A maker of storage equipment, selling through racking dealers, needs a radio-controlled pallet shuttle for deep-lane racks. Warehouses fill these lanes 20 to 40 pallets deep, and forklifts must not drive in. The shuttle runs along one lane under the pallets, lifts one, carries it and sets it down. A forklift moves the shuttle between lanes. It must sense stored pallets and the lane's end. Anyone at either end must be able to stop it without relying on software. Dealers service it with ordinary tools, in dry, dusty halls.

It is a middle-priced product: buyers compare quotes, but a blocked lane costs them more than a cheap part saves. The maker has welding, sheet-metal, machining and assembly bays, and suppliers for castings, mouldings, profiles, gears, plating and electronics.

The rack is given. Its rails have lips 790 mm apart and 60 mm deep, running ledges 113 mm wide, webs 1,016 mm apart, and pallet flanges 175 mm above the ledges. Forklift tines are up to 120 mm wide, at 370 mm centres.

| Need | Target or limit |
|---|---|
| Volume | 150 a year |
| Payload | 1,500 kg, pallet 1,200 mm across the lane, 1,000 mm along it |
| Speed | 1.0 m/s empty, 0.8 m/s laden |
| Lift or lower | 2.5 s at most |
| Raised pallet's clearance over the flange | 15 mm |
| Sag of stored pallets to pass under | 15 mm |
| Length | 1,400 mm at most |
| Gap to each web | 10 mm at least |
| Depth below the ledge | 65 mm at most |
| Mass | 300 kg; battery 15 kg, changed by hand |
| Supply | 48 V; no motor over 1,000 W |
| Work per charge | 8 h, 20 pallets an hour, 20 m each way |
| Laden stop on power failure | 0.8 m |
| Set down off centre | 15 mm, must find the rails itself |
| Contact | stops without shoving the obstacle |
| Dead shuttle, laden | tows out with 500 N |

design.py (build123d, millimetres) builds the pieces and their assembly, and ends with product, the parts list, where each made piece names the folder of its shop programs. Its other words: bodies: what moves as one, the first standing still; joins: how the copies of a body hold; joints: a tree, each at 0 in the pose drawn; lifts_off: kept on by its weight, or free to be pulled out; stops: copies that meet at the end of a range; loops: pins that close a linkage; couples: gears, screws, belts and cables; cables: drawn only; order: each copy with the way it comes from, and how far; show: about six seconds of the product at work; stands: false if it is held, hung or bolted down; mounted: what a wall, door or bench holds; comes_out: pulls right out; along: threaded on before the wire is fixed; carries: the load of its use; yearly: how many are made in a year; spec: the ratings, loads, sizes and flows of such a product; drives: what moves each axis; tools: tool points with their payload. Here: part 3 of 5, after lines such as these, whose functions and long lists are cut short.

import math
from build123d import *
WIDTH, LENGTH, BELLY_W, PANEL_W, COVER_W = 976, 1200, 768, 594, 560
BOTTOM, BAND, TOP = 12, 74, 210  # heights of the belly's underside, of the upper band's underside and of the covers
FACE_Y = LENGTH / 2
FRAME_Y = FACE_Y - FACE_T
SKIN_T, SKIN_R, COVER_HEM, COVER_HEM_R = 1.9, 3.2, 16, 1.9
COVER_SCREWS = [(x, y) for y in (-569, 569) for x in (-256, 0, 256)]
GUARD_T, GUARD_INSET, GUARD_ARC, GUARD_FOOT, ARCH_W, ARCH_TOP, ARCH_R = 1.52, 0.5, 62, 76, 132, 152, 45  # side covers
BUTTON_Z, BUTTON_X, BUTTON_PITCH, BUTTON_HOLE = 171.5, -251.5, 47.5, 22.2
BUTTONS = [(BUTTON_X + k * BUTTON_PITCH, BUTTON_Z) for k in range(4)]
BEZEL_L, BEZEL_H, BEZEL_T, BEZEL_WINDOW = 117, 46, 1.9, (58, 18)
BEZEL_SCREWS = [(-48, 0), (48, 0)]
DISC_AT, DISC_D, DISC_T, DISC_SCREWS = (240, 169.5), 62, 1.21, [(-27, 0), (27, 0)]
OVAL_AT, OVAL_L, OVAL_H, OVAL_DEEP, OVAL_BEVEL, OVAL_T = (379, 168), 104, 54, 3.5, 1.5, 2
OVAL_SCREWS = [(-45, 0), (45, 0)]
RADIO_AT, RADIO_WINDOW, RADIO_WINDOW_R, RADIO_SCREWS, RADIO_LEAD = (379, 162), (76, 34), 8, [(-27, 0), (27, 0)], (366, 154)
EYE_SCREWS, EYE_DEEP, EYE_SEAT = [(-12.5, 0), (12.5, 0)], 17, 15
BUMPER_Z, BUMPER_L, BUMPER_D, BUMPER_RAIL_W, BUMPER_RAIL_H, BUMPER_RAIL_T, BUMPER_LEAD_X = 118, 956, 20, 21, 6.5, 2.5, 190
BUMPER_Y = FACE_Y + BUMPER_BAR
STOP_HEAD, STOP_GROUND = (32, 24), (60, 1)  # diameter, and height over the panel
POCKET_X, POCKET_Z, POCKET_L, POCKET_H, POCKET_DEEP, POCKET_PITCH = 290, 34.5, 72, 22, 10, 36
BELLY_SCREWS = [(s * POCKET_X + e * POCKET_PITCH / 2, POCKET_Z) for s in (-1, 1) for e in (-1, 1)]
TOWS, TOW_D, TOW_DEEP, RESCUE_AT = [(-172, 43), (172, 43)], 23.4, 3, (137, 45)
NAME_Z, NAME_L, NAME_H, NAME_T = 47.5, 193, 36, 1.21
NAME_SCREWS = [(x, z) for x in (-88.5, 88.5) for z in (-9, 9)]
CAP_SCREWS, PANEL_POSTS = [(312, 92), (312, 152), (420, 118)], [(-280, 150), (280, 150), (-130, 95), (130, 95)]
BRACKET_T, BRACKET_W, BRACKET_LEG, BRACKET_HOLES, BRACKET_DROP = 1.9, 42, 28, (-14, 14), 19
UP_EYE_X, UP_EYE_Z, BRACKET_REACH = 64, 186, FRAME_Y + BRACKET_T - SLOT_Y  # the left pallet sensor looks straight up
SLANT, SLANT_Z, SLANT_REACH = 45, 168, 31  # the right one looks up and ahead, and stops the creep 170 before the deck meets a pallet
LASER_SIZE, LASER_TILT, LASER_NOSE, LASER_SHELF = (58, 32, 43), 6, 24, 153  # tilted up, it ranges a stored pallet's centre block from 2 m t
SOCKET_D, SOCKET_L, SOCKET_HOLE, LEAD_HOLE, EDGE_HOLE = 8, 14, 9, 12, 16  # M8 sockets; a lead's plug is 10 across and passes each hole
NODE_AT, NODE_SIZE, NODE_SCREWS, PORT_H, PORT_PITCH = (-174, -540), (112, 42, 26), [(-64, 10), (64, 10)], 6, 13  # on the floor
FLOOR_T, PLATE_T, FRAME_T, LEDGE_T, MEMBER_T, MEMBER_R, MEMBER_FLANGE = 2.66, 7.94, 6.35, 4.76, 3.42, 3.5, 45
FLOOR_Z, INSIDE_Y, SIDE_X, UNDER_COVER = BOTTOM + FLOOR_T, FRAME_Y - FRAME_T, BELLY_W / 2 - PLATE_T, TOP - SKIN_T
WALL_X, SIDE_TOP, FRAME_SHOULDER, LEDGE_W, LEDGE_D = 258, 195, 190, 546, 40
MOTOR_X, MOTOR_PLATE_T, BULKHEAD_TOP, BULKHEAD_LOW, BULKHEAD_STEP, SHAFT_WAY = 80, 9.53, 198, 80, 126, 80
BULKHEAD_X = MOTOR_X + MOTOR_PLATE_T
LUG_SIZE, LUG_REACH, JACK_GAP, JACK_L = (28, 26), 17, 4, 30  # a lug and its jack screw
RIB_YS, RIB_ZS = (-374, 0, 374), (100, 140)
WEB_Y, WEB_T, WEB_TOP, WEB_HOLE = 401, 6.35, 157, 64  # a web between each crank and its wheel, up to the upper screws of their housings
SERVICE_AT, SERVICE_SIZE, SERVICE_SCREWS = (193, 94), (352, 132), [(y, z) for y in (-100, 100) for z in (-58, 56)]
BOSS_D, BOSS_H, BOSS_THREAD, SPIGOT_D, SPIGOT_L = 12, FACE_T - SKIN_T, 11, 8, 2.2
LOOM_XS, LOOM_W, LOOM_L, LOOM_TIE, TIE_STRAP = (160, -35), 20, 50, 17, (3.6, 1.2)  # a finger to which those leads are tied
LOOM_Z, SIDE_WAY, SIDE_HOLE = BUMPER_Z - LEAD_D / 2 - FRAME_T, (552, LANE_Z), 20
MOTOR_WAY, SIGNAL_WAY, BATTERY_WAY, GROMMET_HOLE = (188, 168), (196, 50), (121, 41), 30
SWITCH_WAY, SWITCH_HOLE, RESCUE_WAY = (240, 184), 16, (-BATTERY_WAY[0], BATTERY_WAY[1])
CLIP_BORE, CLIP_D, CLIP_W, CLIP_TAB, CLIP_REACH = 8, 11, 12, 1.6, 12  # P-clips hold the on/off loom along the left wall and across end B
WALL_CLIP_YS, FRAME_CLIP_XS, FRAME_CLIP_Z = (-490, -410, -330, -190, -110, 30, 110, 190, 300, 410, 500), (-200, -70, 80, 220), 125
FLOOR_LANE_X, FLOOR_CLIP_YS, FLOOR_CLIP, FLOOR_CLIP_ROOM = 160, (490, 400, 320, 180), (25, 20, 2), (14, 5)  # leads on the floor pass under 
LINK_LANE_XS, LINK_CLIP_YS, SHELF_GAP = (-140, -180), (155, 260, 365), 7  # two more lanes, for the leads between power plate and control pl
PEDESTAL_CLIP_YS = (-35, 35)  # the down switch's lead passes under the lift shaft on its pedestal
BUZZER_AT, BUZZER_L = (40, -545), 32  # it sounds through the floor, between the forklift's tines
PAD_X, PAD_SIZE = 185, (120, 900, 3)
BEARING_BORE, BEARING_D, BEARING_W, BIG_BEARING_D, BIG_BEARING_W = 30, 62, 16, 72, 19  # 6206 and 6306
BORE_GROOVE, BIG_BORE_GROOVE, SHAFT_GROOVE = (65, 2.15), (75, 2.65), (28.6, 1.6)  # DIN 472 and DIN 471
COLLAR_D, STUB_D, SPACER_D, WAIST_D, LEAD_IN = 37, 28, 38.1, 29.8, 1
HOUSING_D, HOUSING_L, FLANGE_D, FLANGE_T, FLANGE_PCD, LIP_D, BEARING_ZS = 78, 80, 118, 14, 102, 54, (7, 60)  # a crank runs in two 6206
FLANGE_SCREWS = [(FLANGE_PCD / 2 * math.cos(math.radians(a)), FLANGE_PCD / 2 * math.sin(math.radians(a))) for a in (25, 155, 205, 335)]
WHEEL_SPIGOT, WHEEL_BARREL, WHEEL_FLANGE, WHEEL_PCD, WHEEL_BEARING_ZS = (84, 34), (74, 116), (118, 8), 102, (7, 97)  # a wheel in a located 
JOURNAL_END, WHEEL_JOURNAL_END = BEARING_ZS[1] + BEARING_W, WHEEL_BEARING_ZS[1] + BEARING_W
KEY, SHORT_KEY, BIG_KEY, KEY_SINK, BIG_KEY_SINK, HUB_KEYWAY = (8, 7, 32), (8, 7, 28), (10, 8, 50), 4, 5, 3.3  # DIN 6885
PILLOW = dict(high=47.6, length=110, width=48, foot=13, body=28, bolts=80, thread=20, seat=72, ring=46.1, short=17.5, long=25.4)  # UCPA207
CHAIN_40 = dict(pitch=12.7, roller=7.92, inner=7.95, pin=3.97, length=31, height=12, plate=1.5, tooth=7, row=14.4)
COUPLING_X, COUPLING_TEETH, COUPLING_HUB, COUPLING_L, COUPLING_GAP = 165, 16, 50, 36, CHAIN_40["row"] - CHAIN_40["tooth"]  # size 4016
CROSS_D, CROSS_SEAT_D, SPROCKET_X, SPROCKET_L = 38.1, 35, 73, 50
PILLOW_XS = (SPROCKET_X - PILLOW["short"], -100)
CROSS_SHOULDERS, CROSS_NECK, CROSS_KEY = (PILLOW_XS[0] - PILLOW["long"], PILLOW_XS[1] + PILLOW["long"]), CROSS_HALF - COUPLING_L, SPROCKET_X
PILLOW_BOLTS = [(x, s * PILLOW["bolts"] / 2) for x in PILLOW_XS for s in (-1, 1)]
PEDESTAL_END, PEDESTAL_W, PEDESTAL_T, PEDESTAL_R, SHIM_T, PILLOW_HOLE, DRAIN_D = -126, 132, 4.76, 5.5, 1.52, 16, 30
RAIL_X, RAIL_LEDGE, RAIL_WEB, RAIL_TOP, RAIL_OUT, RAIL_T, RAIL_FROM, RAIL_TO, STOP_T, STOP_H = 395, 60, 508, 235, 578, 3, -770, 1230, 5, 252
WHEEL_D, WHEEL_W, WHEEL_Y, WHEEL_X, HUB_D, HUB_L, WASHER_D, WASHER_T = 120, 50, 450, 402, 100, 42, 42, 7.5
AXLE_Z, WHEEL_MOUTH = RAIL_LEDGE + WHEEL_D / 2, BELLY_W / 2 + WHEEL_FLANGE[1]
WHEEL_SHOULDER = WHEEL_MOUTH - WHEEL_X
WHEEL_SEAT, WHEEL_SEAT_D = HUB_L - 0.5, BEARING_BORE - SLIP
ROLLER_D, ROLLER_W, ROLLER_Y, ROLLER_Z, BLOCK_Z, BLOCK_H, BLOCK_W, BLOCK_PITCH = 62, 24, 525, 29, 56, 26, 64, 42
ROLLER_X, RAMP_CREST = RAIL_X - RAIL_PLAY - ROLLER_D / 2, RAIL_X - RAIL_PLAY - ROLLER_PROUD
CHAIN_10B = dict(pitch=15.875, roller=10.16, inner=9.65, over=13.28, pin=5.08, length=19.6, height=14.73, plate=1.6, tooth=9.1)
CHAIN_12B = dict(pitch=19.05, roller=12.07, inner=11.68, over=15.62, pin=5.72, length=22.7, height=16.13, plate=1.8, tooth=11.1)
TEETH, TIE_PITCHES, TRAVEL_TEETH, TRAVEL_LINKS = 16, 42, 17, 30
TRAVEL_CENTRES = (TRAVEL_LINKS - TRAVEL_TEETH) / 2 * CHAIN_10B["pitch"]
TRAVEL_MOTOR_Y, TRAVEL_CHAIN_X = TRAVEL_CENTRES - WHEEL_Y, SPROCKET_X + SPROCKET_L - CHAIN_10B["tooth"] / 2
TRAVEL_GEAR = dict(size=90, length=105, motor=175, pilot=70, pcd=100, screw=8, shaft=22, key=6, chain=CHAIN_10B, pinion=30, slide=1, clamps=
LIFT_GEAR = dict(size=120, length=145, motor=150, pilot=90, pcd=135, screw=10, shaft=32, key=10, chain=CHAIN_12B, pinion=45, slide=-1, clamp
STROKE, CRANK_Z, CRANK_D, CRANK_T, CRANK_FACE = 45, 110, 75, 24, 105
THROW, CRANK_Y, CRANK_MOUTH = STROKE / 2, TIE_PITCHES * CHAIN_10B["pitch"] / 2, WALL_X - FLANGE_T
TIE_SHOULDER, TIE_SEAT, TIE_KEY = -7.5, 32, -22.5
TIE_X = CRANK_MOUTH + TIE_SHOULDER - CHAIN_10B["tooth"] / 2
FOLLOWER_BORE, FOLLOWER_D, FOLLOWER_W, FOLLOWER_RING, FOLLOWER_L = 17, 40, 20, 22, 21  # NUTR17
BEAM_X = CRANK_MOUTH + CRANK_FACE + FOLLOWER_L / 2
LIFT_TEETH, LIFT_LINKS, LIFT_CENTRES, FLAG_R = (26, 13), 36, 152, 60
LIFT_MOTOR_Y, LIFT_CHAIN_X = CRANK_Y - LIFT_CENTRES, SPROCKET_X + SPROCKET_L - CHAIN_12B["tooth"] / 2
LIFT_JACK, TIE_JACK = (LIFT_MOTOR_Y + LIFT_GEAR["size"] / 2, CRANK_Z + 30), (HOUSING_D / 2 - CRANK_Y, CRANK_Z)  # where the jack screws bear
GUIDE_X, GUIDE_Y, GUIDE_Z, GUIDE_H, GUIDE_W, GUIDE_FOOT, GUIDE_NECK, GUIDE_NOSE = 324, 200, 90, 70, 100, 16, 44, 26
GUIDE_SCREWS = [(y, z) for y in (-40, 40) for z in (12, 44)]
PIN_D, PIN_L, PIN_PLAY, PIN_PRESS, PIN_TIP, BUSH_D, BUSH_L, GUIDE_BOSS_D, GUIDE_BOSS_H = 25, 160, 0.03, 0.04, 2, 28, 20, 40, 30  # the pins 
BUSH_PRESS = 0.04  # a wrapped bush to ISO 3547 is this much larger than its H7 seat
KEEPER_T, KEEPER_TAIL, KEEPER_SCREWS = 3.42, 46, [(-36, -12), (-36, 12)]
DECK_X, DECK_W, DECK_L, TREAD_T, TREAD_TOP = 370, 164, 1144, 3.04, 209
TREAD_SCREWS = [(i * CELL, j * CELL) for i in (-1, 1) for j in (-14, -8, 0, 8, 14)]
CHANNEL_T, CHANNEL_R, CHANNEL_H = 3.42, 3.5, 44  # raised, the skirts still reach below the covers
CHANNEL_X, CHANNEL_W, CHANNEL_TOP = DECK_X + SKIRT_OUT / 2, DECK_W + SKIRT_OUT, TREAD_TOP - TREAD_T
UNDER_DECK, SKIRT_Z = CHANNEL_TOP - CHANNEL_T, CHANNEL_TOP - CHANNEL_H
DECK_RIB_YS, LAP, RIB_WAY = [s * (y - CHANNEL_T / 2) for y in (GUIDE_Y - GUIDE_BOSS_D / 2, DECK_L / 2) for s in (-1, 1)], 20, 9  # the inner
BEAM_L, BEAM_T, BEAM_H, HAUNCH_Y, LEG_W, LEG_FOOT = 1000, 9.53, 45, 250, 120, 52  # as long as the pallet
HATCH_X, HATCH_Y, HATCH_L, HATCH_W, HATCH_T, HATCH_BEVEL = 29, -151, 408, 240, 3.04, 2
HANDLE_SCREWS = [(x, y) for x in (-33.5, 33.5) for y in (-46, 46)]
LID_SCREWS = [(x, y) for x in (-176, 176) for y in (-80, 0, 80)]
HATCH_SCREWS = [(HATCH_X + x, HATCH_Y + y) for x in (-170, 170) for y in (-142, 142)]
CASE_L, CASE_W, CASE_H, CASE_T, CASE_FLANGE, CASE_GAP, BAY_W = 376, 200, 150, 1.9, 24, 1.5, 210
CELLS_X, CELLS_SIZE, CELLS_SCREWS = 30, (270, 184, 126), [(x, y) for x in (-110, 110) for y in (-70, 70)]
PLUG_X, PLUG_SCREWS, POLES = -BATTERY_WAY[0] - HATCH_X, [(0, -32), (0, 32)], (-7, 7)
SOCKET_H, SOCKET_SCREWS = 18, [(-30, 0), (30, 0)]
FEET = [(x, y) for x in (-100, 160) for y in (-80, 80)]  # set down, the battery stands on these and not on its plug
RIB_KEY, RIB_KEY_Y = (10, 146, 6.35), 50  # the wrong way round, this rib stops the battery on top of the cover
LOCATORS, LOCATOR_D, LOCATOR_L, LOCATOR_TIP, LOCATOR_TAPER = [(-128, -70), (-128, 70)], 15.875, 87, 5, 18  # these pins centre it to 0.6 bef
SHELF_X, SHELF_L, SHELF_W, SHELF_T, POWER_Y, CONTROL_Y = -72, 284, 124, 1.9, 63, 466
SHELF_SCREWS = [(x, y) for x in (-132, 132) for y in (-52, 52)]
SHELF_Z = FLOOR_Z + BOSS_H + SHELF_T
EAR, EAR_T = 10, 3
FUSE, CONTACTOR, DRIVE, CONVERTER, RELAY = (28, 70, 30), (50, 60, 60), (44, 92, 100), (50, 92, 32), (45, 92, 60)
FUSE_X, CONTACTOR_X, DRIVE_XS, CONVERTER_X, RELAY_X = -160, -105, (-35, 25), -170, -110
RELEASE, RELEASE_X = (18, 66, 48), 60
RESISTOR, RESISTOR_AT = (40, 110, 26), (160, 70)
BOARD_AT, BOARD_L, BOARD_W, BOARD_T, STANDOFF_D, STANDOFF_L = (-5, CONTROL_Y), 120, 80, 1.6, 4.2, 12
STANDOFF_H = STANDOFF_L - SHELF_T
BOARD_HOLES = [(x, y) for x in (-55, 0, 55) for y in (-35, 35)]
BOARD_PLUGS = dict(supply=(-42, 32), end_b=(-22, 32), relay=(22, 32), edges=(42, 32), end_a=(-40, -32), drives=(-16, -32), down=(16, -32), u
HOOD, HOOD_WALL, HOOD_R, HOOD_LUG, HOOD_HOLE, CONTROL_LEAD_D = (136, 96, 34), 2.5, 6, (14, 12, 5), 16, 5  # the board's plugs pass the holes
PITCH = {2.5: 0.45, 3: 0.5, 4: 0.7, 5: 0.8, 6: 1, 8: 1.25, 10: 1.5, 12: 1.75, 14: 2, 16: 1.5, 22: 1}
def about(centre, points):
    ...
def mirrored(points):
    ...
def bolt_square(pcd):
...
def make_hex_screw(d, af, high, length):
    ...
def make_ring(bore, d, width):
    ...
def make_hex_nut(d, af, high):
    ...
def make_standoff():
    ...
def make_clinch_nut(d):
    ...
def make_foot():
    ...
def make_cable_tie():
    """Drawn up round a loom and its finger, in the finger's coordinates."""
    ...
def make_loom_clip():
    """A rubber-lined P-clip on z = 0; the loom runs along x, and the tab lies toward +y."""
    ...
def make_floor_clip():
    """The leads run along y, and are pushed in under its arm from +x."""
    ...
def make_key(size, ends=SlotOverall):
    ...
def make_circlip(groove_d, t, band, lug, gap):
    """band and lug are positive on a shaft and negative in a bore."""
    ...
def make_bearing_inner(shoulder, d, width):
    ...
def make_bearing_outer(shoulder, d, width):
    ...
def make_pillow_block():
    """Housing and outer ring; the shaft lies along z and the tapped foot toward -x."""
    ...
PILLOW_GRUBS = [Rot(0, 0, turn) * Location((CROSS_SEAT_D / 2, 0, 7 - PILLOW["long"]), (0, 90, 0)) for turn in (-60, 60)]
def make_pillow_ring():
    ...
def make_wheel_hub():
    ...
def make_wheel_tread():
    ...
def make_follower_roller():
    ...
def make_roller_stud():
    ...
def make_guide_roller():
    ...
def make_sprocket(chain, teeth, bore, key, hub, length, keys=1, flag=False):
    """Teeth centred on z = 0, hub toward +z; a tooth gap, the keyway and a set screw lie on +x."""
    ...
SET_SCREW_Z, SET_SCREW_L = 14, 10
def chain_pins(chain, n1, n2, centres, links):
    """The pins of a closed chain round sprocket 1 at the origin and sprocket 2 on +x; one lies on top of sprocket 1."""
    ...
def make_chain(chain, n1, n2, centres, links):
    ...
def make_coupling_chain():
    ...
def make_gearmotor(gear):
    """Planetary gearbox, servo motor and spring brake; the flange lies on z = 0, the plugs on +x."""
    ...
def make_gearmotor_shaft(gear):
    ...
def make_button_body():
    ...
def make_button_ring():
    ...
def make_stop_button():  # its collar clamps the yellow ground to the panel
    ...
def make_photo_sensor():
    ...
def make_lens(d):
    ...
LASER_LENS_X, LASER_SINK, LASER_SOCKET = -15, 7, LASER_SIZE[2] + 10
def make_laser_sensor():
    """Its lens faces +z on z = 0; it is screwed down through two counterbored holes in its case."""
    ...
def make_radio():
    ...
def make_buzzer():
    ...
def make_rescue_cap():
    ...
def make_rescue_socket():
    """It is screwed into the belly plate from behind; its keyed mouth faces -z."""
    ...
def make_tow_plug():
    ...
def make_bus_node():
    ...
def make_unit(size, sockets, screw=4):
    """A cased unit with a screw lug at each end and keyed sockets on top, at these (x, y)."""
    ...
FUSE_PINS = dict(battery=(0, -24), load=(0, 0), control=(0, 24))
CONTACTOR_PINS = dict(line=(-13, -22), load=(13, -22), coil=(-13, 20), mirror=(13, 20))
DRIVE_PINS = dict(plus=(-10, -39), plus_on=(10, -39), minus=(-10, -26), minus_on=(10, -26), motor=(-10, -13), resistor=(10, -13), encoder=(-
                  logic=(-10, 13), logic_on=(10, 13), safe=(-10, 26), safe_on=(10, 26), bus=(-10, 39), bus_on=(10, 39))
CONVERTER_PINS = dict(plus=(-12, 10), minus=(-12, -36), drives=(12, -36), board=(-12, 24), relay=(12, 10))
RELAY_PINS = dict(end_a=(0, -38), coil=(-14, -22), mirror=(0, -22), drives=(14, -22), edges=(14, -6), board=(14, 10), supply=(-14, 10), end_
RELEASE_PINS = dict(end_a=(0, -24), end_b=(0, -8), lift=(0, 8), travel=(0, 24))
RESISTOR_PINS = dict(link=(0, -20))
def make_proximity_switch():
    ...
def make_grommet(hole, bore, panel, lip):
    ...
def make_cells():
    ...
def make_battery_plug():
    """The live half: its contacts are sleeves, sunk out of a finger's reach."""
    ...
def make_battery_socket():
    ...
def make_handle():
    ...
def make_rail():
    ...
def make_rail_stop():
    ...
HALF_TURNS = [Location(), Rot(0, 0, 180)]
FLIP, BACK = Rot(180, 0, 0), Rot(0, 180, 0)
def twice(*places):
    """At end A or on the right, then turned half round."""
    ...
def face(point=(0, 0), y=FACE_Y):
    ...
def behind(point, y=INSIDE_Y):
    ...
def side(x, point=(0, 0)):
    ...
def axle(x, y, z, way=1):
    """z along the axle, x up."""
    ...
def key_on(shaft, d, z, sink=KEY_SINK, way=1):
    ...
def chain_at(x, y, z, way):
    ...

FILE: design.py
def set_screw_on(sprocket, bore):
    return sprocket * Location((bore / 2 + 3 + SET_SCREW_L, 0, SET_SCREW_Z), (0, 90, 0))


def jack(x, point, way):
    """A jack screw's tip at this (y, z), z along it toward its head, and x away from the plate that carries its lug."""
    return Location(Plane((x + way * LUG_REACH, *point), x_dir=(way, 0, 0), z_dir=(0, 1, 0)))


WHEELS = [axle(s * WHEEL_MOUTH, e * WHEEL_Y, AXLE_Z, -s) for e in (-1, 1) for s in (1, -1)]  # the driven pair first
CRANKS = [axle(s * CRANK_MOUTH, e * CRANK_Y, CRANK_Z, s) for e in (1, -1) for s in (1, -1)]  # the driven pair first
HUBS = [seat * Pos(0, 0, WHEEL_SHOULDER) * FLIP for seat in WHEELS]
BEARINGS = [seat * Pos(0, 0, WHEEL_BEARING_ZS[1]) for seat in WHEELS] + [seat * Pos(0, 0, z) for seat in CRANKS for z in BEARING_ZS]
BIG_BEARINGS = [seat * Pos(0, 0, WHEEL_BEARING_ZS[0]) for seat in WHEELS]
CRANK_SCREWS = [seat * Pos(x, y, FLANGE_T + PLATE_T) for seat in CRANKS for x, y in FLANGE_SCREWS]
SHAFT_LINES = [(-WHEEL_Y, AXLE_Z), (CRANK_Y, CRANK_Z)]
CROSS_SHAFTS = [axle(0, y, z) for y, z in SHAFT_LINES]
PILLOWS = [axle(x, y, z, way) for y, z in SHAFT_LINES for x, way in zip(PILLOW_XS, (1, -1))]
PEDESTALS = [Pos(0, y, z - PILLOW["high"] - SHIM_T) for y, z in SHAFT_LINES]
PILLOW_SCREWS = [pedestal * Pos(x, y, -PEDESTAL_T) * FLIP for pedestal in PEDESTALS for x, y in PILLOW_BOLTS]
COUPLINGS = [axle(s * COUPLING_X, y, z, s) for y, z in SHAFT_LINES for s in (1, -1)]
COUPLING_HUBS = [coupling * turn * Pos(0, 0, CHAIN_40["row"] / 2) for coupling in COUPLINGS for turn in (Location(), FLIP)]  # the stub's, then the cross shaft's
FOLLOWERS = [seat * Pos(-THROW, 0, CRANK_FACE) for seat in CRANKS]
ROLLERS = twice(*[Pos(ROLLER_X, e * ROLLER_Y, BLOCK_Z) for e in (-1, 1)])
GUIDES = twice(*[Pos(GUIDE_X, e * GUIDE_Y, GUIDE_Z) for e in (-1, 1)])
SERVICE_COVERS = twice(*[side(BELLY_W / 2, p) for p in mirrored([SERVICE_AT])])
JACKS = [jack(s * (WALL_X + PLATE_T), TIE_JACK, s) for s in (1, -1)] + [jack(BULKHEAD_X, LIFT_JACK, -1)]
LOOM_FINGERS = twice(*[Pos(x, -INSIDE_Y, LOOM_Z) for x in LOOM_XS])
LOOM_CLIPS = [side(-WALL_X, (y, SWITCH_WAY[1])) for y in WALL_CLIP_YS] + [HALF_TURNS[1] * face((x, FRAME_CLIP_Z), INSIDE_Y) * FLIP for x in FRAME_CLIP_XS]
FLOOR_CLIPS = [*[turn * Pos(FLOOR_LANE_X, -y, FLOOR_Z) for turn, ys in zip(HALF_TURNS, (FLOOR_CLIP_YS[:-1], FLOOR_CLIP_YS)) for y in ys],
               *[Pos(x, y, FLOOR_Z) * HALF_TURNS[1] for x in LINK_LANE_XS for y in LINK_CLIP_YS]]
PEDESTAL_CLIPS = [PEDESTALS[1] * Pos(BOARD_AT[0] + BOARD_PLUGS["down"][0], y) for y in PEDESTAL_CLIP_YS]
LIFT_PIN = chain_pins(CHAIN_12B, *LIFT_TEETH, LIFT_CENTRES, LIFT_LINKS)[10]
LIFT_CLOCK = Rot(0, 0, math.degrees(math.atan2(LIFT_PIN.X - LIFT_CENTRES, LIFT_PIN.Y)) % (360 / LIFT_TEETH[1]))
TRAVEL_CLOCK = Rot(0, 0, 180 / TRAVEL_TEETH)
TRAVEL_MOTOR, LIFT_MOTOR = [axle(MOTOR_X, *motor) for motor, gear in MOTORS]
CLAMPS = [side(BULKHEAD_X + PLATE_T, p) for motor, gear in MOTORS for p in about(motor, gear["clamps"])]

TRAVEL_PINION, AXLE_SPROCKET = axle(TRAVEL_CHAIN_X, TRAVEL_MOTOR_Y, AXLE_Z) * TRAVEL_CLOCK, axle(TRAVEL_CHAIN_X, -WHEEL_Y, AXLE_Z, -1)
LIFT_PINION, LIFT_SPROCKET = axle(LIFT_CHAIN_X, LIFT_MOTOR_Y, CRANK_Z) * LIFT_CLOCK, axle(LIFT_CHAIN_X, CRANK_Y, CRANK_Z, -1)
TIE_SPROCKETS = [seat * Pos(0, 0, TIE_X - CRANK_MOUTH) * FLIP for seat in CRANKS]
MEMBERS = [Pos(0, HATCH_Y, 0) * turn * Pos(0, BAY_W / 2, UNDER_COVER) for turn in HALF_TURNS]
BRACKETS = [Pos(x, -y, z) for (x, z), y in zip(BRACKET_SEATS, (FRAME_Y + BRACKET_T, INSIDE_Y, INSIDE_Y))]
SHELF_SEATS = [bracket * Rot(tilt, 0, 0) * Pos(0, reach) for bracket, tilt, reach in zip(BRACKETS, (0, SLANT, -LASER_TILT), (BRACKET_REACH, SLANT_REACH, BRACKET_REACH))]
EYES = [face(eye, FRAME_Y) * Rot(0, 0, 180 * (eye[0] > 0)) for eye in FACE_EYES] + SHELF_SEATS[:2]
NODE, LASER = Pos(*NODE_AT, FLOOR_Z + BOSS_H), SHELF_SEATS[2] * Location((0, -BRACKET_REACH - LASER_NOSE, LASER_SIZE[1] / 2), (90, 0, 0))
BUTTON_SEATS = twice(*[face(p) for p in BUTTONS])
BUTTON_KINDS = ["White", "Green", "Dark", "Stop"]  # on and off, start, reset and stop, from the left
BATTERY, CASE_FLOOR = Pos(HATCH_X, HATCH_Y, TOP), Pos(HATCH_X, HATCH_Y, TOP - CASE_H)
SOCKET = Pos(HATCH_X + PLUG_X, HATCH_Y, FLOOR_Z + BOSS_H)
SHELVES = [Pos(SHELF_X, y, FLOOR_Z + BOSS_H) for y in (POWER_Y, CONTROL_Y)]
BOARD = Pos(*BOARD_AT, SHELF_Z + STANDOFF_H)
SWITCH_TIP = LIFT_CHAIN_X - CHAIN_12B["tooth"] / 2 - 8 - 2


def motor_screws(motor, gear):
    return [motor * Pos(x, y, MOTOR_PLATE_T) for x, y in bolt_square(gear["pcd"])]


def on_left(member, *ways):
    """The ways for cables in a cross member, counted from the middle toward the left."""
    return [MEMBERS[member] * Location(((2 * member - 1) * x, 0, z - UNDER_COVER), (-90, 0, 0)) for x, z in ways]


AT = {
    "Rail": [Pos(0, (RAIL_FROM + RAIL_TO) / 2) * turn for turn in HALF_TURNS],
    "Rail stop": [Pos(s * (RAIL_X + RAIL_OUT) / 2, y) for y in (RAIL_FROM - STOP_T / 2, RAIL_TO + STOP_T / 2) for s in (1, -1)],
    "Floor": [Pos(0, 0, BOTTOM)],
    "Side plate": twice(side(SIDE_X)),
    "Inner wall": [side(WALL_X), side(-WALL_X - PLATE_T)],
    "End frame": twice(face(y=INSIDE_Y)),
    "Cover ledge": twice(Pos(0, -FRAME_Y, UNDER_COVER - LEDGE_T)),
    "Cross member": MEMBERS,
    "Travel bulkhead": [side(BULKHEAD_X)],
    "Lift bulkhead": [side(BULKHEAD_X)],
    "Travel pedestal": PEDESTALS[:1],
    "Lift pedestal": PEDESTALS[1:],
    "Jack lug": [tip * Pos(0, 0, JACK_GAP) for tip in JACKS],
    "Jack nut": [tip * Pos(0, 0, JACK_GAP + MOTOR_PLATE_T) for tip in JACKS],
    "Jack screw": [tip * Pos(0, 0, JACK_L) for tip in JACKS],
    "Side rib": twice(*[face((BELLY_W / 2, 0), y - PLATE_T / 2) for y in RIB_YS]),
    "Corner web": twice(*[face((SIDE_X - WEB_W / 2, (FLOOR_Z + WEB_TOP) / 2), s * WEB_Y - WEB_T / 2) for s in (1, -1)]),
    "Loom finger": LOOM_FINGERS,
    "Cable tie": LOOM_FINGERS,
    "Loom clip": LOOM_CLIPS,
    "Clip screw": [clip * Pos(0, CLIP_REACH, CLIP_TAB) for clip in LOOM_CLIPS],
    "Floor clip": FLOOR_CLIPS + PEDESTAL_CLIPS,
    "Side grommet": twice(*[side(SIDE_X, p) for p in mirrored([SIDE_WAY])]),
    "Floor boss": [Pos(x, y, FLOOR_Z) for x, y in FLOOR_BOSSES],
    "Battery pin": [Pos(x, y, FLOOR_Z) for x, y in about((HATCH_X, HATCH_Y), LOCATORS)],
    "Fork pad": twice(Pos(PAD_X, 0, BOTTOM - PAD_SIZE[2])),
    "Grommet": on_left(0, MOTOR_WAY, SIGNAL_WAY, BATTERY_WAY, RESCUE_WAY) + on_left(1, MOTOR_WAY, SIGNAL_WAY, RESCUE_WAY),
    "Switch grommet": on_left(0, SWITCH_WAY) + on_left(1, SWITCH_WAY),
    "Lead grommet": twice(face((BUMPER_LEAD_X, BUMPER_Z), INSIDE_Y)),
    "Centre cover": [Pos(0, 0, TOP)],
    "Cover screw": [Pos(x, y, TOP) for x, y in COVER_SCREWS + HATCH_SCREWS],
    "Ledge nut": [Pos(x, y, UNDER_COVER - LEDGE_T) * FLIP for x, y in COVER_SCREWS],
    "Member nut": [Pos(x, y, UNDER_COVER - MEMBER_T) * FLIP for x, y in HATCH_SCREWS[1::2] + HATCH_SCREWS[::2]],
    "Side cover": HALF_TURNS,
    "Side cover screw": twice(*[side(GUARD_X, (y, z)) for y in RIB_YS for z in RIB_ZS]),
    "Service cover": SERVICE_COVERS,
    "Service screw": [cover * Pos(y, z, GUARD_T) for cover in SERVICE_COVERS for y, z in SERVICE_SCREWS],
    "End panel": twice(face()),
    "Panel post": twice(*[behind(p, FACE_Y - SKIN_T) for p in PANEL_POSTS]),
    **{f"{name} nut": twice(*[behind(p, FACE_Y - SKIN_T) for p in PANEL_NUTS[d]]) for name, d in (("Bezel", 4), ("Disc", 2.5), ("Bumper", 3))},
    "Panel screw": twice(*[behind(p) for p in PANEL_POSTS]),
    "Plain cap": twice(face(y=FRAME_Y)),
    "Radio cap": twice(face(y=FRAME_Y)),
    "Cap screw": twice(*[behind(p) for p in mirrored(CAP_SCREWS)]),
    "Belly plate": twice(face(y=FRAME_Y)),
    "Belly washer": twice(*[face(p, FACE_Y - POCKET_DEEP) for p in BELLY_SCREWS]),
    "Belly screw": twice(*[face(p, FACE_Y - POCKET_DEEP + 1.6) for p in BELLY_SCREWS]),
    "Tow plug": twice(*[face(p, FACE_Y - TOW_DEEP) for p in TOWS]),
    "Rescue cap": twice(face(RESCUE_AT)),
    "Rescue socket": twice(behind(RESCUE_AT, FRAME_Y)),
    "Buzzer": twice(Pos(*BUZZER_AT, BOTTOM) * FLIP),
    "Buzzer nut": twice(Pos(*BUZZER_AT, FLOOR_Z)),
    "Nameplate": twice(face((0, NAME_Z))),
    "Nameplate screw": twice(*[face(p, FACE_Y + NAME_T) for p in about((0, NAME_Z), NAME_SCREWS)]),
    "Bezel": twice(face((0, BUTTON_Z))),
    "Bezel screw": twice(*[face(p, FACE_Y + BEZEL_T) for p in about((0, BUTTON_Z), BEZEL_SCREWS)]),
    "Number disc": twice(face(DISC_AT)),
    "Disc screw": twice(*[face(p, FACE_Y + DISC_T) for p in about(DISC_AT, DISC_SCREWS)]),
    "Oval cover": twice(face(OVAL_AT, FACE_Y - OVAL_DEEP)),
    "Oval screw": twice(*[face(p, FACE_Y - OVAL_DEEP + OVAL_T) for p in about(OVAL_AT, OVAL_SCREWS)]),
    "Bumper bar": twice(face((0, BUMPER_Z))),
    "Bumper rail": twice(face((0, BUMPER_Z), BUMPER_Y)),
    "Bumper screw": twice(*[face((x, BUMPER_Z), BUMPER_Y + BUMPER_RAIL_T) for x in BUMPER_XS]),
    "Safety edge": twice(face((0, BUMPER_Z), BUMPER_Y)),
    **{f"{kind} {part}": BUTTON_SEATS[k::len(BUTTONS)] for k, kind in enumerate(BUTTON_KINDS) for part in ("button", "ring")},
    "Button nut": [seat * Pos(0, 0, -SKIN_T - 3) for seat in BUTTON_SEATS],
    "Sensor bracket": twice(BRACKETS[0]),
    "Slant bracket": twice(BRACKETS[1]),
    "Laser bracket": twice(BRACKETS[2]),
    "Bracket nut": twice(*[seat * Pos(x, y, -BRACKET_T) * FLIP for seat in SHELF_SEATS for x, y in EYE_SCREWS]),
    "Bracket screw": twice(*[BRACKETS[0] * Location((x, 0, -BRACKET_DROP), (90, 0, 0)) for x in BRACKET_HOLES],
                           *[bracket * Location((x, BRACKET_T, -BRACKET_DROP), (-90, 0, 0)) for bracket in BRACKETS[1:] for x in BRACKET_HOLES]),
    "Photo sensor": twice(*EYES),
    "Photo sensor lens": twice(*[eye * Pos(4, 0, EYE_DEEP) for eye in EYES]),
    "Sensor screw": twice(*[eye * Pos(x, y, EYE_SEAT) for eye in EYES for x, y in EYE_SCREWS]),
    "Laser sensor": twice(LASER),
    "Laser sensor lens": twice(LASER * Pos(LASER_LENS_X, 0)),
    "Laser screw": twice(*[SHELF_SEATS[2] * Pos(x, y, LASER_SIZE[1] - LASER_SINK) for x, y in EYE_SCREWS]),
    "Radio": twice(face(RADIO_AT, FRAME_Y)),
    "Radio screw": twice(*[face(p, FRAME_Y + EAR_T) for p in about(RADIO_AT, RADIO_SCREWS)]),
    "Bus node": twice(NODE),
    "Node screw": twice(*[NODE * Pos(x, y, EAR_T) for x, y in NODE_SCREWS]),
    "Wheel housing": WHEELS,
    "Wheel housing screw": [seat * Pos(x, y) * FLIP for seat in WHEELS for x, y in bolt_square(WHEEL_PCD)],
    "Bearing housing": CRANKS,
    "Housing washer": CRANK_SCREWS,
    "Housing screw": [screw * Pos(0, 0, 1.6) for screw in CRANK_SCREWS],
    "Wheel bearing outer ring": BIG_BEARINGS,
    "Wheel bearing inner ring": BIG_BEARINGS,
    "Bearing outer ring": BEARINGS,
    "Bearing inner ring": BEARINGS,
    "Wheel spacer": [seat * Pos(0, 0, WHEEL_BETWEEN[0]) for seat in WHEELS],
    "Bearing spacer": [seat * Pos(0, 0, BETWEEN[0]) for seat in CRANKS],
    "Wheel circlip": [bearing * Pos(0, 0, -2.5) for bearing in BIG_BEARINGS],
    "Bore circlip": [seat * Pos(0, 0, BEARING_ZS[0] - 2) for seat in CRANKS],
    "Shaft circlip": [seat * Pos(0, 0, WHEEL_JOURNAL_END) for seat in WHEELS] + [seat * Pos(0, 0, BEARING_ZS[0] - 1.5) for seat in CRANKS],
    "Driven wheel shaft": WHEELS[:2],
    "Idler wheel shaft": WHEELS[2:],
    "Wheel key": [key_on(seat, WHEEL_SEAT_D, WHEEL_KEY) for seat in WHEELS],
    "Wheel hub": HUBS,
    "Wheel tread": HUBS,
    "Wheel washer": [hub * Pos(0, 0, HUB_L) for hub in HUBS],
    "Wheel screw": [hub * Pos(0, 0, HUB_L + WASHER_T) for hub in HUBS],
    "Driven crank": CRANKS[:2],
    "Idler crank": CRANKS[2:],
    "Tie key": [key_on(seat, STUB_D, TIE_KEY) for seat in CRANKS],
    "Tie sprocket": TIE_SPROCKETS,
    "Tie set screw": [set_screw_on(sprocket, STUB_D) for sprocket in TIE_SPROCKETS],
    "Tie chain": [chain_at(s * TIE_X, -CRANK_Y, CRANK_Z, 1) for s in (1, -1)],
    "Crank pin": FOLLOWERS,
    "Follower ring": FOLLOWERS,
    "Follower roller": FOLLOWERS,
    "Cross shaft": CROSS_SHAFTS,
    "Pillow shim": [pedestal * Pos(x, 0) for pedestal in PEDESTALS for x in PILLOW_XS],
    "Pillow block": PILLOWS,
    "Pillow block ring": PILLOWS,
    "Pillow set screw": [pillow * grub * Pos(0, 0, 8) for pillow in PILLOWS for grub in PILLOW_GRUBS],
    "Pillow washer": PILLOW_SCREWS,
    "Pillow screw": [screw * Pos(0, 0, 2.5) for screw in PILLOW_SCREWS],
    "Sprocket key": [key_on(shaft, CROSS_SEAT_D, CROSS_KEY, BIG_KEY_SINK, way) for shaft in CROSS_SHAFTS for way in (1, -1)],
    "Coupling key": [key_on(hub, STUB_D, (KEY[2] - CHAIN_40["tooth"]) / 2) for hub in COUPLING_HUBS],
    "Coupling hub": COUPLING_HUBS,
    "Coupling set screw": [set_screw_on(hub, STUB_D) for hub in COUPLING_HUBS],
    "Coupling chain": COUPLINGS,
    "Clamp washer": CLAMPS,
    "Clamp screw": [clamp * Pos(0, 0, 2) for clamp in CLAMPS],
    "Travel motor plate": [side(MOTOR_X, MOTORS[0][0])],
    "Travel gearmotor": [TRAVEL_MOTOR],
    "Travel motor shaft": [TRAVEL_MOTOR * TRAVEL_CLOCK],
    "Travel motor screw": motor_screws(TRAVEL_MOTOR, TRAVEL_GEAR),
    "Travel pinion": [TRAVEL_PINION],
    "Axle sprocket": [AXLE_SPROCKET],
    "Travel chain": [chain_at(TRAVEL_CHAIN_X, -WHEEL_Y, AXLE_Z, 1)],
    "Lift motor plate": [side(MOTOR_X, MOTORS[1][0])],
    "Lift gearmotor": [LIFT_MOTOR],
    "Lift motor shaft": [LIFT_MOTOR * LIFT_CLOCK],
    "Lift motor screw": motor_screws(LIFT_MOTOR, LIFT_GEAR),
    "Lift pinion": [LIFT_PINION],
    "Lift sprocket": [LIFT_SPROCKET],
    "Lift chain": [chain_at(LIFT_CHAIN_X, CRANK_Y, CRANK_Z, -1)],
    "Set screw": [set_screw_on(*pair) for pair in ((TRAVEL_PINION, TRAVEL_GEAR["shaft"]), (AXLE_SPROCKET, CROSS_SEAT_D), (LIFT_PINION, LIFT_GEAR["shaft"]), (LIFT_SPROCKET, CROSS_SEAT_D))],
    "Flag screw": [LIFT_SPROCKET * Pos(0, -FLAG_R, CHAIN_12B["tooth"] / 2)],
    "Proximity switch": [side(SWITCH_TIP, p) for p in SWITCHES],
    "Switch nut": [side(BULKHEAD_X - 6, p) for p in SWITCHES],
    "Roller block": ROLLERS,
    "Roller block screw": [roller * Location((BELLY_W / 2 - ROLLER_X, s * BLOCK_PITCH / 2, BLOCK_H / 2), (0, 90, 0)) for roller in ROLLERS for s in (-1, 1)],
    "Roller stud": [roller * FLIP for roller in ROLLERS],
    "Guide roller": [roller * FLIP for roller in ROLLERS],
    "Guide block": GUIDES,
    "Bush carrier": GUIDES,
    "Carrier keeper": [guide * Pos(0, 0, -KEEPER_T) for guide in GUIDES],
    "Keeper screw": [guide * Pos(x, y, -KEEPER_T) * FLIP for guide in GUIDES for x, y in KEEPER_SCREWS],
    "Guide bush": [guide * Pos(0, 0, z) for guide in GUIDES for z in (1, GUIDE_H - BUSH_L - 1)],
    "Guide block screw": [guide * Location((GUIDE_BACK + GUIDE_FOOT, y, z), (0, 90, 0)) for guide in GUIDES for y, z in GUIDE_SCREWS],
    "Deck channel": twice(Pos(CHANNEL_X, 0, CHANNEL_TOP)),
    "Deck beam": twice(side(BEAM_X - BEAM_T / 2)),
    "Deck rib": twice(*[face((CHANNEL_X, UNDER_DECK), y - CHANNEL_T / 2) for y in DECK_RIB_YS]),
    "Guide boss": [guide * Pos(0, 0, UNDER_DECK - GUIDE_Z) * FLIP for guide in GUIDES],
    "Guide pin": [guide * Pos(0, 0, UNDER_DECK - GUIDE_Z) for guide in GUIDES],
    "Tread plate": twice(Pos(DECK_X, 0, CHANNEL_TOP)),
    "Tread screw": twice(*[Pos(DECK_X + x, y, TREAD_TOP) for x, y in TREAD_SCREWS]),
    "Tread nut": twice(*[Pos(DECK_X + x, y, UNDER_DECK) * FLIP for x, y in TREAD_SCREWS]),
    "Battery lid": [BATTERY],
    "Lid nut": [BATTERY * Pos(x, y, -CASE_T) * FLIP for x, y in LID_SCREWS],
    "Battery foot": [CASE_FLOOR * Pos(x, y) for x, y in FEET],
    "Lid screw": [BATTERY * Pos(x, y, HATCH_T) for x, y in LID_SCREWS],
    "Handle": [BATTERY * Pos(x, y, HATCH_T) * turn for (x, y), turn in zip(HANDLES, HALF_TURNS)],
    "Handle screw": [BATTERY * Pos(x, y, HATCH_T + 1) for handle in HANDLES for x, y in about(handle, HANDLE_SCREWS)],
    "Battery tub": [CASE_FLOOR],
    "Battery end": [BATTERY * turn * Pos(-CASE_L / 2, 0) for turn in HALF_TURNS],
    "Battery rib": [CASE_FLOOR * face((-CASE_L / 2, 0), -RIB_KEY_Y - RIB_KEY[2] / 2)],
    "Battery sleeve": [CASE_FLOOR * Pos(x, y) for x, y in LOCATORS],
    "Cell module": [CASE_FLOOR * Pos(CELLS_X, 0, CASE_T)],
    "Cell screw": [CASE_FLOOR * Pos(x, y) * FLIP for x, y in about((CELLS_X, 0), CELLS_SCREWS)],
    "Battery plug": [CASE_FLOOR * Pos(PLUG_X, 0)],
    "Plug screw": [CASE_FLOOR * Pos(x, y, CASE_T) for x, y in about((PLUG_X, 0), PLUG_SCREWS)],
    "Battery socket": [SOCKET],
    "Socket screw": [SOCKET * Pos(x, y, EAR_T) for x, y in SOCKET_SCREWS],
    "Power plate": SHELVES[:1],
    "Control plate": SHELVES[1:],
    "Plate screw": [plate * Pos(x, y, SHELF_T) for plate in SHELVES for x, y in SHELF_SCREWS],
    "Fuse holder": [Pos(FUSE_X, POWER_Y, SHELF_Z)],
    "Contactor": [Pos(CONTACTOR_X, POWER_Y, SHELF_Z)],
    "Servo drive": [Pos(x, POWER_Y, SHELF_Z) for x in DRIVE_XS],
    "Release relay": [Pos(RELEASE_X, POWER_Y, SHELF_Z)],
    "Converter": [Pos(CONVERTER_X, CONTROL_Y, SHELF_Z)],
    "Safety relay": [Pos(RELAY_X, CONTROL_Y, SHELF_Z)],
    "Brake resistor": [Pos(*RESISTOR_AT, FLOOR_Z + BOSS_H)],
    "Resistor screw": [Pos(*p, FLOOR_Z + BOSS_H + EAR_T) for p in ear_holes(*RESISTOR_AT, RESISTOR)],
    "Unit screw": [Pos(*p, SHELF_Z + EAR_T) for p in POWER_NUTS + CONTROL_NUTS],
    "Unit nut": [Pos(*p, SHELF_Z - SHELF_T) * FLIP for p in POWER_NUTS + CONTROL_NUTS + HOOD_NUTS],
    "Standoff": [BOARD * Pos(x, y, -STANDOFF_L) for x, y in BOARD_HOLES],
    "Controller board": [BOARD],
    "Board screw": [BOARD * Pos(x, y, BOARD_T) for x, y in BOARD_HOLES],
    "Hood gasket": [Pos(*BOARD_AT, SHELF_Z)],
    "Board hood": [Pos(*BOARD_AT, SHELF_Z)],
    "Hood screw": [Pos(*p, SHELF_Z + HOOD_LUG[2]) for p in HOOD_NUTS],
    "Hood grommet": [Pos(*p, SHELF_Z + HOOD[2] - HOOD_WALL) for p in about(BOARD_AT, BOARD_PLUGS.values())],
}


def placed(name, piece):
    return [place * piece for place in AT[name]]


if __name__ == "__main__":
    button, ring, grub = make_button_body(), make_button_ring(), make_set_screw(6, SET_SCREW_L)
    assembly = Compound(children=[
        *placed("Rail", make_rail()),  # Rail
        *placed("Rail stop", make_rail_stop()),  # Rail stop
        *placed("Floor", make_floor()),  # Floor
        *placed("Side plate", make_side_plate()),  # Side plate
        *placed("Inner wall", make_inner_wall()),  # Inner wall
        *placed("End frame", make_end_frame()),  # End frame
        *placed("Cover ledge", make_cover_ledge()),  # Cover ledge
        *placed("Cross member", make_cross_member()),  # Cross member
        *placed("Travel bulkhead", make_travel_bulkhead()),  # Travel bulkhead
        *placed("Lift bulkhead", make_lift_bulkhead()),  # Lift bulkhead
        *placed("Travel pedestal", make_travel_pedestal()),  # Travel pedestal
        *placed("Lift pedestal", make_lift_pedestal()),  # Lift pedestal
        *placed("Jack lug", make_jack_lug()),  # Jack lug
        *placed("Jack nut", make_hex_nut(8, 13, 4)),  # Jack nut
        *placed("Jack screw", make_hex_screw(8, 13, 5.3, JACK_L)),  # Jack screw
        *placed("Side rib", make_side_rib()),  # Side rib
        *placed("Corner web", make_corner_web()),  # Corner web
        *placed("Loom finger", make_loom_finger()),  # Loom finger
        *placed("Cable tie", make_cable_tie()),  # Cable tie
        *placed("Loom clip", make_loom_clip()),  # Loom clip
        *placed("Clip screw", make_button_screw(4, 8)),  # Clip screw
        *placed("Floor clip", make_floor_clip()),  # Floor clip
        *placed("Side grommet", make_grommet(SIDE_HOLE, 15, PLATE_T, 2)),  # Side grommet
        *placed("Floor boss", make_floor_boss()),  # Floor boss
        *placed("Battery pin", make_battery_pin()),  # Battery pin
        *placed("Fork pad", make_fork_pad()),  # Fork pad
        *placed("Grommet", make_grommet(GROMMET_HOLE, 24, MEMBER_T, 3)),  # Grommet
        *placed("Switch grommet", make_grommet(SWITCH_HOLE, 10, MEMBER_T, 2)),  # Switch grommet
        *placed("Lead grommet", make_grommet(EDGE_HOLE, LEAD_HOLE, FRAME_T, 2)),  # Lead grommet
        *placed("Centre cover", make_centre_cover()),  # Centre cover
        *placed("Cover screw", make_button_screw(5, 10)),  # Cover screw
        *placed("Ledge nut", make_clinch_nut(5)),  # Ledge nut
        *placed("Member nut", make_clinch_nut(5)),  # Member nut
        *placed("Side cover", make_side_cover()),  # Side cover
        *placed("Side cover screw", make_button_screw(4, 10)),  # Side cover screw
        *placed("Service cover", make_service_cover()),  # Service cover
        *placed("Service screw", make_button_screw(4, 8)),  # Service screw
        *placed("End panel", make_end_panel()),  # End panel
        *placed("Panel post", make_panel_post()),  # Panel post
        *placed("Bezel nut", make_clinch_nut(4)),  # Bezel nut
        *placed("Disc nut", make_clinch_nut(2.5)),  # Disc nut
        *placed("Bumper nut", make_clinch_nut(3)),  # Bumper nut
        *placed("Panel screw", make_cap_screw(5, 16)),  # Panel screw
        *placed("Plain cap", make_plain_cap()),  # Plain cap
        *placed("Radio cap", make_radio_cap()),  # Radio cap
        *placed("Cap screw", make_cap_screw(6, 16)),  # Cap screw

        *placed("Belly plate", make_belly_plate()),  # Belly plate
        *placed("Belly washer", make_ring(6.4, 18, 1.6)),  # Belly washer
        *placed("Belly screw", make_cap_screw(6, 20)),  # Belly screw
        *placed("Tow plug", make_tow_plug()),  # Tow plug
        *placed("Rescue cap", make_rescue_cap()),  # Rescue cap
        *placed("Rescue socket", make_rescue_socket()),  # Rescue socket
        *placed("Buzzer", make_buzzer()),  # Buzzer
        *placed("Buzzer nut", make_hex_nut(22, 25, 3)),  # Buzzer nut
        *placed("Nameplate", make_nameplate()),  # Nameplate
        *placed("Nameplate screw", make_button_screw(4, 8)),  # Nameplate screw
        *placed("Bezel", make_bezel()),  # Bezel
        *placed("Bezel screw", make_button_screw(4, 8)),  # Bezel screw
        *placed("Number disc", make_number_disc()),  # Number disc
        *placed("Disc screw", make_button_screw(2.5, 6)),  # Disc screw
        *placed("Oval cover", make_oval_cover()),  # Oval cover
        *placed("Oval screw", make_button_screw(2.5, 6)),  # Oval screw
        *placed("Bumper bar", make_bumper_bar()),  # Bumper bar
        *placed("Bumper rail", make_bumper_rail()),  # Bumper rail
        *placed("Bumper screw", make_sunk_screw(3, 30)),  # Bumper screw
        *placed("Safety edge", make_safety_edge()),  # Safety edge
        *placed("White button", button),  # White button
        *placed("Green button", button),  # Green button
        *placed("Dark button", button),  # Dark button
        *placed("Stop button", make_stop_button()),  # Stop button
        *placed("White ring", ring),  # White ring
        *placed("Green ring", ring),  # Green ring
        *placed("Dark ring", ring),  # Dark ring
        *placed("Stop ring", make_ring(BUTTON_HOLE, *STOP_GROUND)),  # Stop ring
        *placed("Button nut", make_hex_nut(22, 25, 3)),  # Button nut
        *placed("Sensor bracket", make_sensor_bracket()),  # Sensor bracket
        *placed("Slant bracket", make_slant_bracket()),  # Slant bracket
        *placed("Laser bracket", make_laser_bracket()),  # Laser bracket
        *placed("Bracket nut", make_clinch_nut(3)),  # Bracket nut
        *placed("Bracket screw", make_cap_screw(4, 8)),  # Bracket screw
        *placed("Photo sensor", make_photo_sensor()),  # Photo sensor
        *placed("Photo sensor lens", make_lens(8)),  # Photo sensor lens
        *placed("Sensor screw", make_button_screw(3, 20)),  # Sensor screw
        *placed("Laser sensor", make_laser_sensor()),  # Laser sensor
        *placed("Laser sensor lens", make_lens(12)),  # Laser sensor lens
        *placed("Laser screw", make_cap_screw(3, 30)),  # Laser screw
        *placed("Radio", make_radio()),  # Radio
        *placed("Radio screw", make_cap_screw(3, 8)),  # Radio screw
        *placed("Bus node", make_bus_node()),  # Bus node
        *placed("Node screw", make_cap_screw(5, 12)),  # Node screw
        *placed("Wheel housing", make_wheel_housing()),  # Wheel housing
        *placed("Wheel housing screw", make_button_screw(8, 16)),  # Wheel housing screw
        *placed("Bearing housing", make_bearing_housing()),  # Bearing housing
        *placed("Housing washer", make_ring(8.4, 16, 1.6)),  # Housing washer
        *placed("Housing screw", make_cap_screw(8, 20)),  # Housing screw
        *placed("Wheel bearing outer ring", make_bearing_outer(44.6, BIG_BEARING_D, BIG_BEARING_W)),  # Wheel bearing outer ring
        *placed("Wheel bearing inner ring", make_bearing_inner(44.6, BIG_BEARING_D, BIG_BEARING_W)),  # Wheel bearing inner ring
        *placed("Bearing outer ring", make_bearing_outer(40.3, BEARING_D, BEARING_W)),  # Bearing outer ring
        *placed("Bearing inner ring", make_bearing_inner(40.3, BEARING_D, BEARING_W)),  # Bearing inner ring
        *placed("Wheel spacer", make_wheel_spacer()),  # Wheel spacer
        *placed("Bearing spacer", make_bearing_spacer()),  # Bearing spacer
        *placed("Wheel circlip", make_circlip(BIG_BORE_GROOVE[0], 2.5, -6.4, -8, 9.1)),  # Wheel circlip
        *placed("Bore circlip", make_circlip(BORE_GROOVE[0], 2, -5.5, -8, 8.1)),  # Bore circlip
        *placed("Shaft circlip", make_circlip(SHAFT_GROOVE[0], 1.5, 3.5, 5, 4.2)),  # Shaft circlip
        *placed("Driven wheel shaft", make_driven_wheel_shaft()),  # Driven wheel shaft
        *placed("Idler wheel shaft", make_idler_wheel_shaft()),  # Idler wheel shaft
        *placed("Wheel key", make_key(KEY)),  # Wheel key
        *placed("Wheel hub", make_wheel_hub()),  # Wheel hub
        *placed("Wheel tread", make_wheel_tread()),  # Wheel tread
        *placed("Wheel washer", make_wheel_washer()),  # Wheel washer
        *placed("Wheel screw", make_sunk_screw(8, 20)),  # Wheel screw
        *placed("Driven crank", make_driven_crank()),  # Driven crank
        *placed("Idler crank", make_idler_crank()),  # Idler crank
        *placed("Tie key", make_key(SHORT_KEY)),  # Tie key
        *placed("Tie sprocket", make_sprocket(CHAIN_10B, TEETH, STUB_D, KEY[0], 58, 30)),  # Tie sprocket
        *placed("Tie set screw", grub),  # Tie set screw
        *placed("Tie chain", make_chain(CHAIN_10B, TEETH, TEETH, 2 * CRANK_Y, 2 * TIE_PITCHES + TEETH)),  # Tie chain
        *placed("Crank pin", make_crank_pin()),  # Crank pin
        *placed("Follower ring", make_ring(FOLLOWER_BORE, FOLLOWER_RING, FOLLOWER_L)),  # Follower ring
        *placed("Follower roller", make_follower_roller()),  # Follower roller
        *placed("Cross shaft", make_cross_shaft()),  # Cross shaft
        *placed("Pillow shim", make_pillow_shim()),  # Pillow shim
        *placed("Pillow block", make_pillow_block()),  # Pillow block
        *placed("Pillow block ring", make_pillow_ring()),  # Pillow block ring
        *placed("Pillow set screw", make_set_screw(8, 8)),  # Pillow set screw
        *placed("Pillow washer", make_ring(15, 28, 2.5)),  # Pillow washer
        *placed("Pillow screw", make_cap_screw(14, 25)),  # Pillow screw
        *placed("Sprocket key", make_key(BIG_KEY)),  # Sprocket key
        *placed("Coupling key", make_key(KEY, Rectangle)),  # Coupling key
        *placed("Coupling hub", make_sprocket(CHAIN_40, COUPLING_TEETH, STUB_D, KEY[0], COUPLING_HUB, COUPLING_L)),  # Coupling hub
        *placed("Coupling set screw", grub),  # Coupling set screw
        *placed("Coupling chain", make_coupling_chain()),  # Coupling chain
        *placed("Clamp washer", make_ring(10.5, 20, 2)),  # Clamp washer
        *placed("Clamp screw", make_cap_screw(10, 20)),  # Clamp screw
        *placed("Travel motor plate", make_travel_motor_plate()),  # Travel motor plate
        *placed("Travel gearmotor", make_gearmotor(TRAVEL_GEAR)),  # Travel gearmotor
        *placed("Travel motor shaft", make_gearmotor_shaft(TRAVEL_GEAR)),  # Travel motor shaft
        *placed("Travel motor screw", make_sunk_screw(8, 25)),  # Travel motor screw
        *placed("Travel pinion", make_sprocket(CHAIN_10B, TRAVEL_TEETH, TRAVEL_GEAR["shaft"], TRAVEL_GEAR["key"], 58, TRAVEL_GEAR["pinion"])),  # Travel pinion
        *placed("Axle sprocket", make_sprocket(CHAIN_10B, TRAVEL_TEETH, CROSS_SEAT_D, BIG_KEY[0], 58, SPROCKET_L, keys=2)),  # Axle sprocket
        *placed("Travel chain", make_chain(CHAIN_10B, TRAVEL_TEETH, TRAVEL_TEETH, TRAVEL_CENTRES, TRAVEL_LINKS)),  # Travel chain
        *placed("Lift motor plate", make_lift_motor_plate()),  # Lift motor plate
        *placed("Lift gearmotor", make_gearmotor(LIFT_GEAR)),  # Lift gearmotor
        *placed("Lift motor shaft", make_gearmotor_shaft(LIFT_GEAR)),  # Lift motor shaft
        *placed("Lift motor screw", make_sunk_screw(10, 25)),  # Lift motor screw
        *placed("Lift pinion", make_sprocket(CHAIN_12B, LIFT_TEETH[1], LIFT_GEAR["shaft"], LIFT_GEAR["key"], 58, LIFT_GEAR["pinion"])),  # Lift pinion
        *placed("Lift sprocket", make_sprocket(CHAIN_12B, LIFT_TEETH[0], CROSS_SEAT_D, BIG_KEY[0], 66, SPROCKET_L, keys=2, flag=True)),  # Lift sprocket
        *placed("Lift chain", make_chain(CHAIN_12B, *LIFT_TEETH, LIFT_CENTRES, LIFT_LINKS)),  # Lift chain
        *placed("Set screw", grub),  # Set screw
        *placed("Flag screw", make_cap_screw(8, 10)),  # Flag screw
        *placed("Proximity switch", make_proximity_switch()),  # Proximity switch
        *placed("Switch nut", make_hex_nut(12, 18, 6)),  # Switch nut
        *placed("Roller block", make_roller_block()),  # Roller block
        *placed("Roller block screw", make_button_screw(8, 20)),  # Roller block screw
        *placed("Roller stud", make_roller_stud()),  # Roller stud
        *placed("Guide roller", make_guide_roller()),  # Guide roller
        *placed("Guide block", make_guide_block()),  # Guide block
        *placed("Bush carrier", make_bush_carrier()),  # Bush carrier
        *placed("Carrier keeper", make_carrier_keeper()),  # Carrier keeper
        *placed("Keeper screw", make_cap_screw(5, 12)),  # Keeper screw
        *placed("Guide bush", make_ring(PIN_D, BUSH_D + BUSH_PRESS, BUSH_L)),  # Guide bush
        *placed("Guide block screw", make_cap_screw(8, 25)),  # Guide block screw
        *placed("Deck channel", make_deck_channel()),  # Deck channel
        *placed("Deck beam", make_deck_beam()),  # Deck beam
        *placed("Deck rib", make_deck_rib()),  # Deck rib
        *placed("Guide boss", make_guide_boss()),  # Guide boss
        *placed("Guide pin", make_guide_pin()),  # Guide pin
        *placed("Tread plate", make_tread_plate()),  # Tread plate
        *placed("Tread screw", make_sunk_screw(4, 10)),  # Tread screw
        *placed("Tread nut", make_clinch_nut(4)),  # Tread nut
        *placed("Battery lid", make_battery_lid()),  # Battery lid
        *placed("Lid screw", make_sunk_screw(3, 8)),  # Lid screw
        *placed("Lid nut", make_clinch_nut(3)),  # Lid nut
        *placed("Battery foot", make_foot()),  # Battery foot
        *placed("Handle", make_handle()),  # Handle
        *placed("Handle screw", make_button_screw(3, 5)),  # Handle screw
        *placed("Battery tub", make_battery_tub()),  # Battery tub
        *placed("Battery end", make_battery_end()),  # Battery end
        *placed("Battery rib", make_battery_rib()),  # Battery rib
        *placed("Battery sleeve", make_battery_sleeve()),  # Battery sleeve
        *placed("Cell module", make_cells()),  # Cell module
        *placed("Cell screw", make_button_screw(5, 10)),  # Cell screw
        *placed("Battery plug", make_battery_plug()),  # Battery plug
        *placed("Plug screw", make_cap_screw(4, 10)),  # Plug screw
        *placed("Battery socket", make_battery_socket()),  # Battery socket
        *placed("Socket screw", make_cap_screw(5, 12)),  # Socket screw
        *placed("Power plate", make_power_plate()),  # Power plate
        *placed("Control plate", make_control_plate()),  # Control plate
        *placed("Plate screw", make_cap_screw(5, 10)),  # Plate screw
        *placed("Fuse holder", make_unit(FUSE, list(FUSE_PINS.values()))),  # Fuse holder
        *placed("Contactor", make_unit(CONTACTOR, list(CONTACTOR_PINS.values()))),  # Contactor
        *placed("Servo drive", make_unit(DRIVE, list(DRIVE_PINS.values()))),  # Servo drive
        *placed("Release relay", make_unit(RELEASE, list(RELEASE_PINS.values()))),  # Release relay
        *placed("Converter", make_unit(CONVERTER, list(CONVERTER_PINS.values()))),  # Converter
        *placed("Safety relay", make_unit(RELAY, list(RELAY_PINS.values()))),  # Safety relay
        *placed("Brake resistor", make_unit(RESISTOR, list(RESISTOR_PINS.values()), 5)),  # Brake resistor
        *placed("Resistor screw", make_cap_screw(5, 12)),  # Resistor screw
        *placed("Unit screw", make_cap_screw(4, 8)),  # Unit screw
        *placed("Unit nut", make_clinch_nut(4)),  # Unit nut
        *placed("Standoff", make_standoff()),  # Standoff
        *placed("Controller board", make_controller_board()),  # Controller board
        *placed("Board screw", make_cap_screw(3, 8)),  # Board screw
        *placed("Hood gasket", make_hood_gasket()),  # Hood gasket
        *placed("Board hood", make_board_hood()),  # Board hood
        *placed("Hood screw", make_cap_screw(4, 10)),  # Hood screw
        *placed("Hood grommet", make_grommet(HOOD_HOLE, CONTROL_LEAD_D, HOOD_WALL, 2)),  # Hood grommet
    ])


# ================================================================ product
def each(*names):
    return [f"{name}-{k + 1}" for name in names for k in range(len(AT[name]))]


def share(k, of, *names):
    """The k-th of so many equal shares of these pieces' copies."""
    return [f"{name}-{i + 1}" for name in names for i in range(k * len(AT[name]) // of, (k + 1) * len(AT[name]) // of)]


def made(name, material, finish, *threads):
    return {name: {"folder": name.lower().replace(" ", "_"), "material": material, "finish": finish, **({"threads": list(threads)} if threads else {})}}


def unit(name, bought, material, finish, grams, *threads, **more):
    return {name: {"bought": bought, "material": material, "finish": finish, "grams": grams, **({"threads": list(threads)} if threads else {}), **more}}


def thread(male, d, start, end, pitch=None):
    return {"male": male, "d": d, "pitch": pitch or PITCH[d], "from": list(start), "to": list(end)}


def set_screw_thread(hub, bore):
    return thread(False, 6, (hub / 2, 0, SET_SCREW_Z), (bore / 2, 0, SET_SCREW_Z))


def sprocket_unit(name, chain, teeth, bore, hub, grams, *threads, keyways="keyway"):
    return unit(name, f"sprocket {chain}-1, {teeth} teeth, finished bore {bore} with {keyways}", "steel C45", "steel", grams, set_screw_thread(hub, bore), *threads)


def flange_threads(gear):
    return [thread(False, gear["screw"], (x, y, 0), (x, y, -20)) for x, y in bolt_square(gear["pcd"])]


STEEL, ALUMINIUM, SHEET_ALUMINIUM = "mild steel S235", "aluminium 6061-T6", "aluminium 5052-H32"
CHASSIS_PAINT, RED, SATIN, PALE = "#2b2c2e paint", "#c8100f paint", "#c4bfb6 paint", "#e4dccc paint"
WELDMENT = ["Floor", "Side plate", "Inner wall", "End frame", "Cover ledge", "Cross member", "Travel bulkhead", "Lift bulkhead", "Travel pedestal", "Lift pedestal", "Jack lug",
            "Side rib", "Corner web", "Loom finger"]
SCREWS = {
    "ISO7380 M4x10": ["Side cover screw"], "ISO7380 M4x8": ["Nameplate screw", "Service screw", "Bezel screw", "Clip screw"],
    "ISO7380 M2.5x6": ["Oval screw", "Disc screw"], "ISO7380 M3x20": ["Sensor screw"], "ISO7380 M3x5": ["Handle screw"],
    "ISO7380 M5x10": ["Cell screw", "Cover screw"], "ISO7380 M8x16": ["Wheel housing screw"], "ISO7380 M8x20": ["Roller block screw"],
    "ISO4762 M3x8": ["Board screw", "Radio screw"], "ISO4762 M3x30": ["Laser screw"], "ISO4762 M4x8": ["Bracket screw", "Unit screw"],
    "ISO4762 M4x10": ["Plug screw", "Hood screw"], "ISO4762 M5x10": ["Plate screw"], "ISO4762 M5x12": ["Socket screw", "Node screw", "Resistor screw", "Keeper screw"], "ISO4762 M5x16": ["Panel screw"],
    "ISO4762 M6x16": ["Cap screw"], "ISO4762 M6x20": ["Belly screw"], "ISO4762 M8x10": ["Flag screw"], "ISO4762 M8x20": ["Housing screw"], "ISO4762 M8x25": ["Guide block screw"],
    "ISO4762 M10x20": ["Clamp screw"], "ISO4762 M14x25": ["Pillow screw"], "ISO4017 M8x30": ["Jack screw"],
    "ISO10642 M3x8": ["Lid screw"], "ISO10642 M3x30": ["Bumper screw"], "ISO10642 M4x10": ["Tread screw"], "ISO10642 M8x20": ["Wheel screw"], "ISO10642 M8x25": ["Travel motor screw"], "ISO10642 M10x25": ["Lift motor screw"],
    "ISO4026 M6x10": ["Set screw", "Tie set screw", "Coupling set screw"], "ISO4026 M8x8": ["Pillow set screw"], "ISO4035 M8": ["Jack nut"], "ISO4035 M12x1": ["Switch nut"],
    "ISO7089 M8": ["Housing washer"], "ISO7089 M10": ["Clamp washer"], "ISO7089 M14": ["Pillow washer"], "STANDOFF M3x12": ["Standoff"],
    "CLINCH M2.5": ["Disc nut"], "CLINCH M3": ["Bumper nut", "Bracket nut", "Lid nut"], "CLINCH M4": ["Bezel nut", "Tread nut", "Unit nut"], "CLINCH M5": ["Ledge nut", "Member nut"],
}
PUSH_BUTTON, STOP_BUTTON = "push button 22 mm, momentary, 5 A, light ring 24 V, ", "emergency stop 22 mm, red palm head 32 x 24, latching, turned to release, 2 NC, 5 A, with yellow ground 60 x 1"
ON_OFF_BUTTON = "push button 22 mm, latching, changeover, 5 A at 48 V DC, light ring 24 V, white"
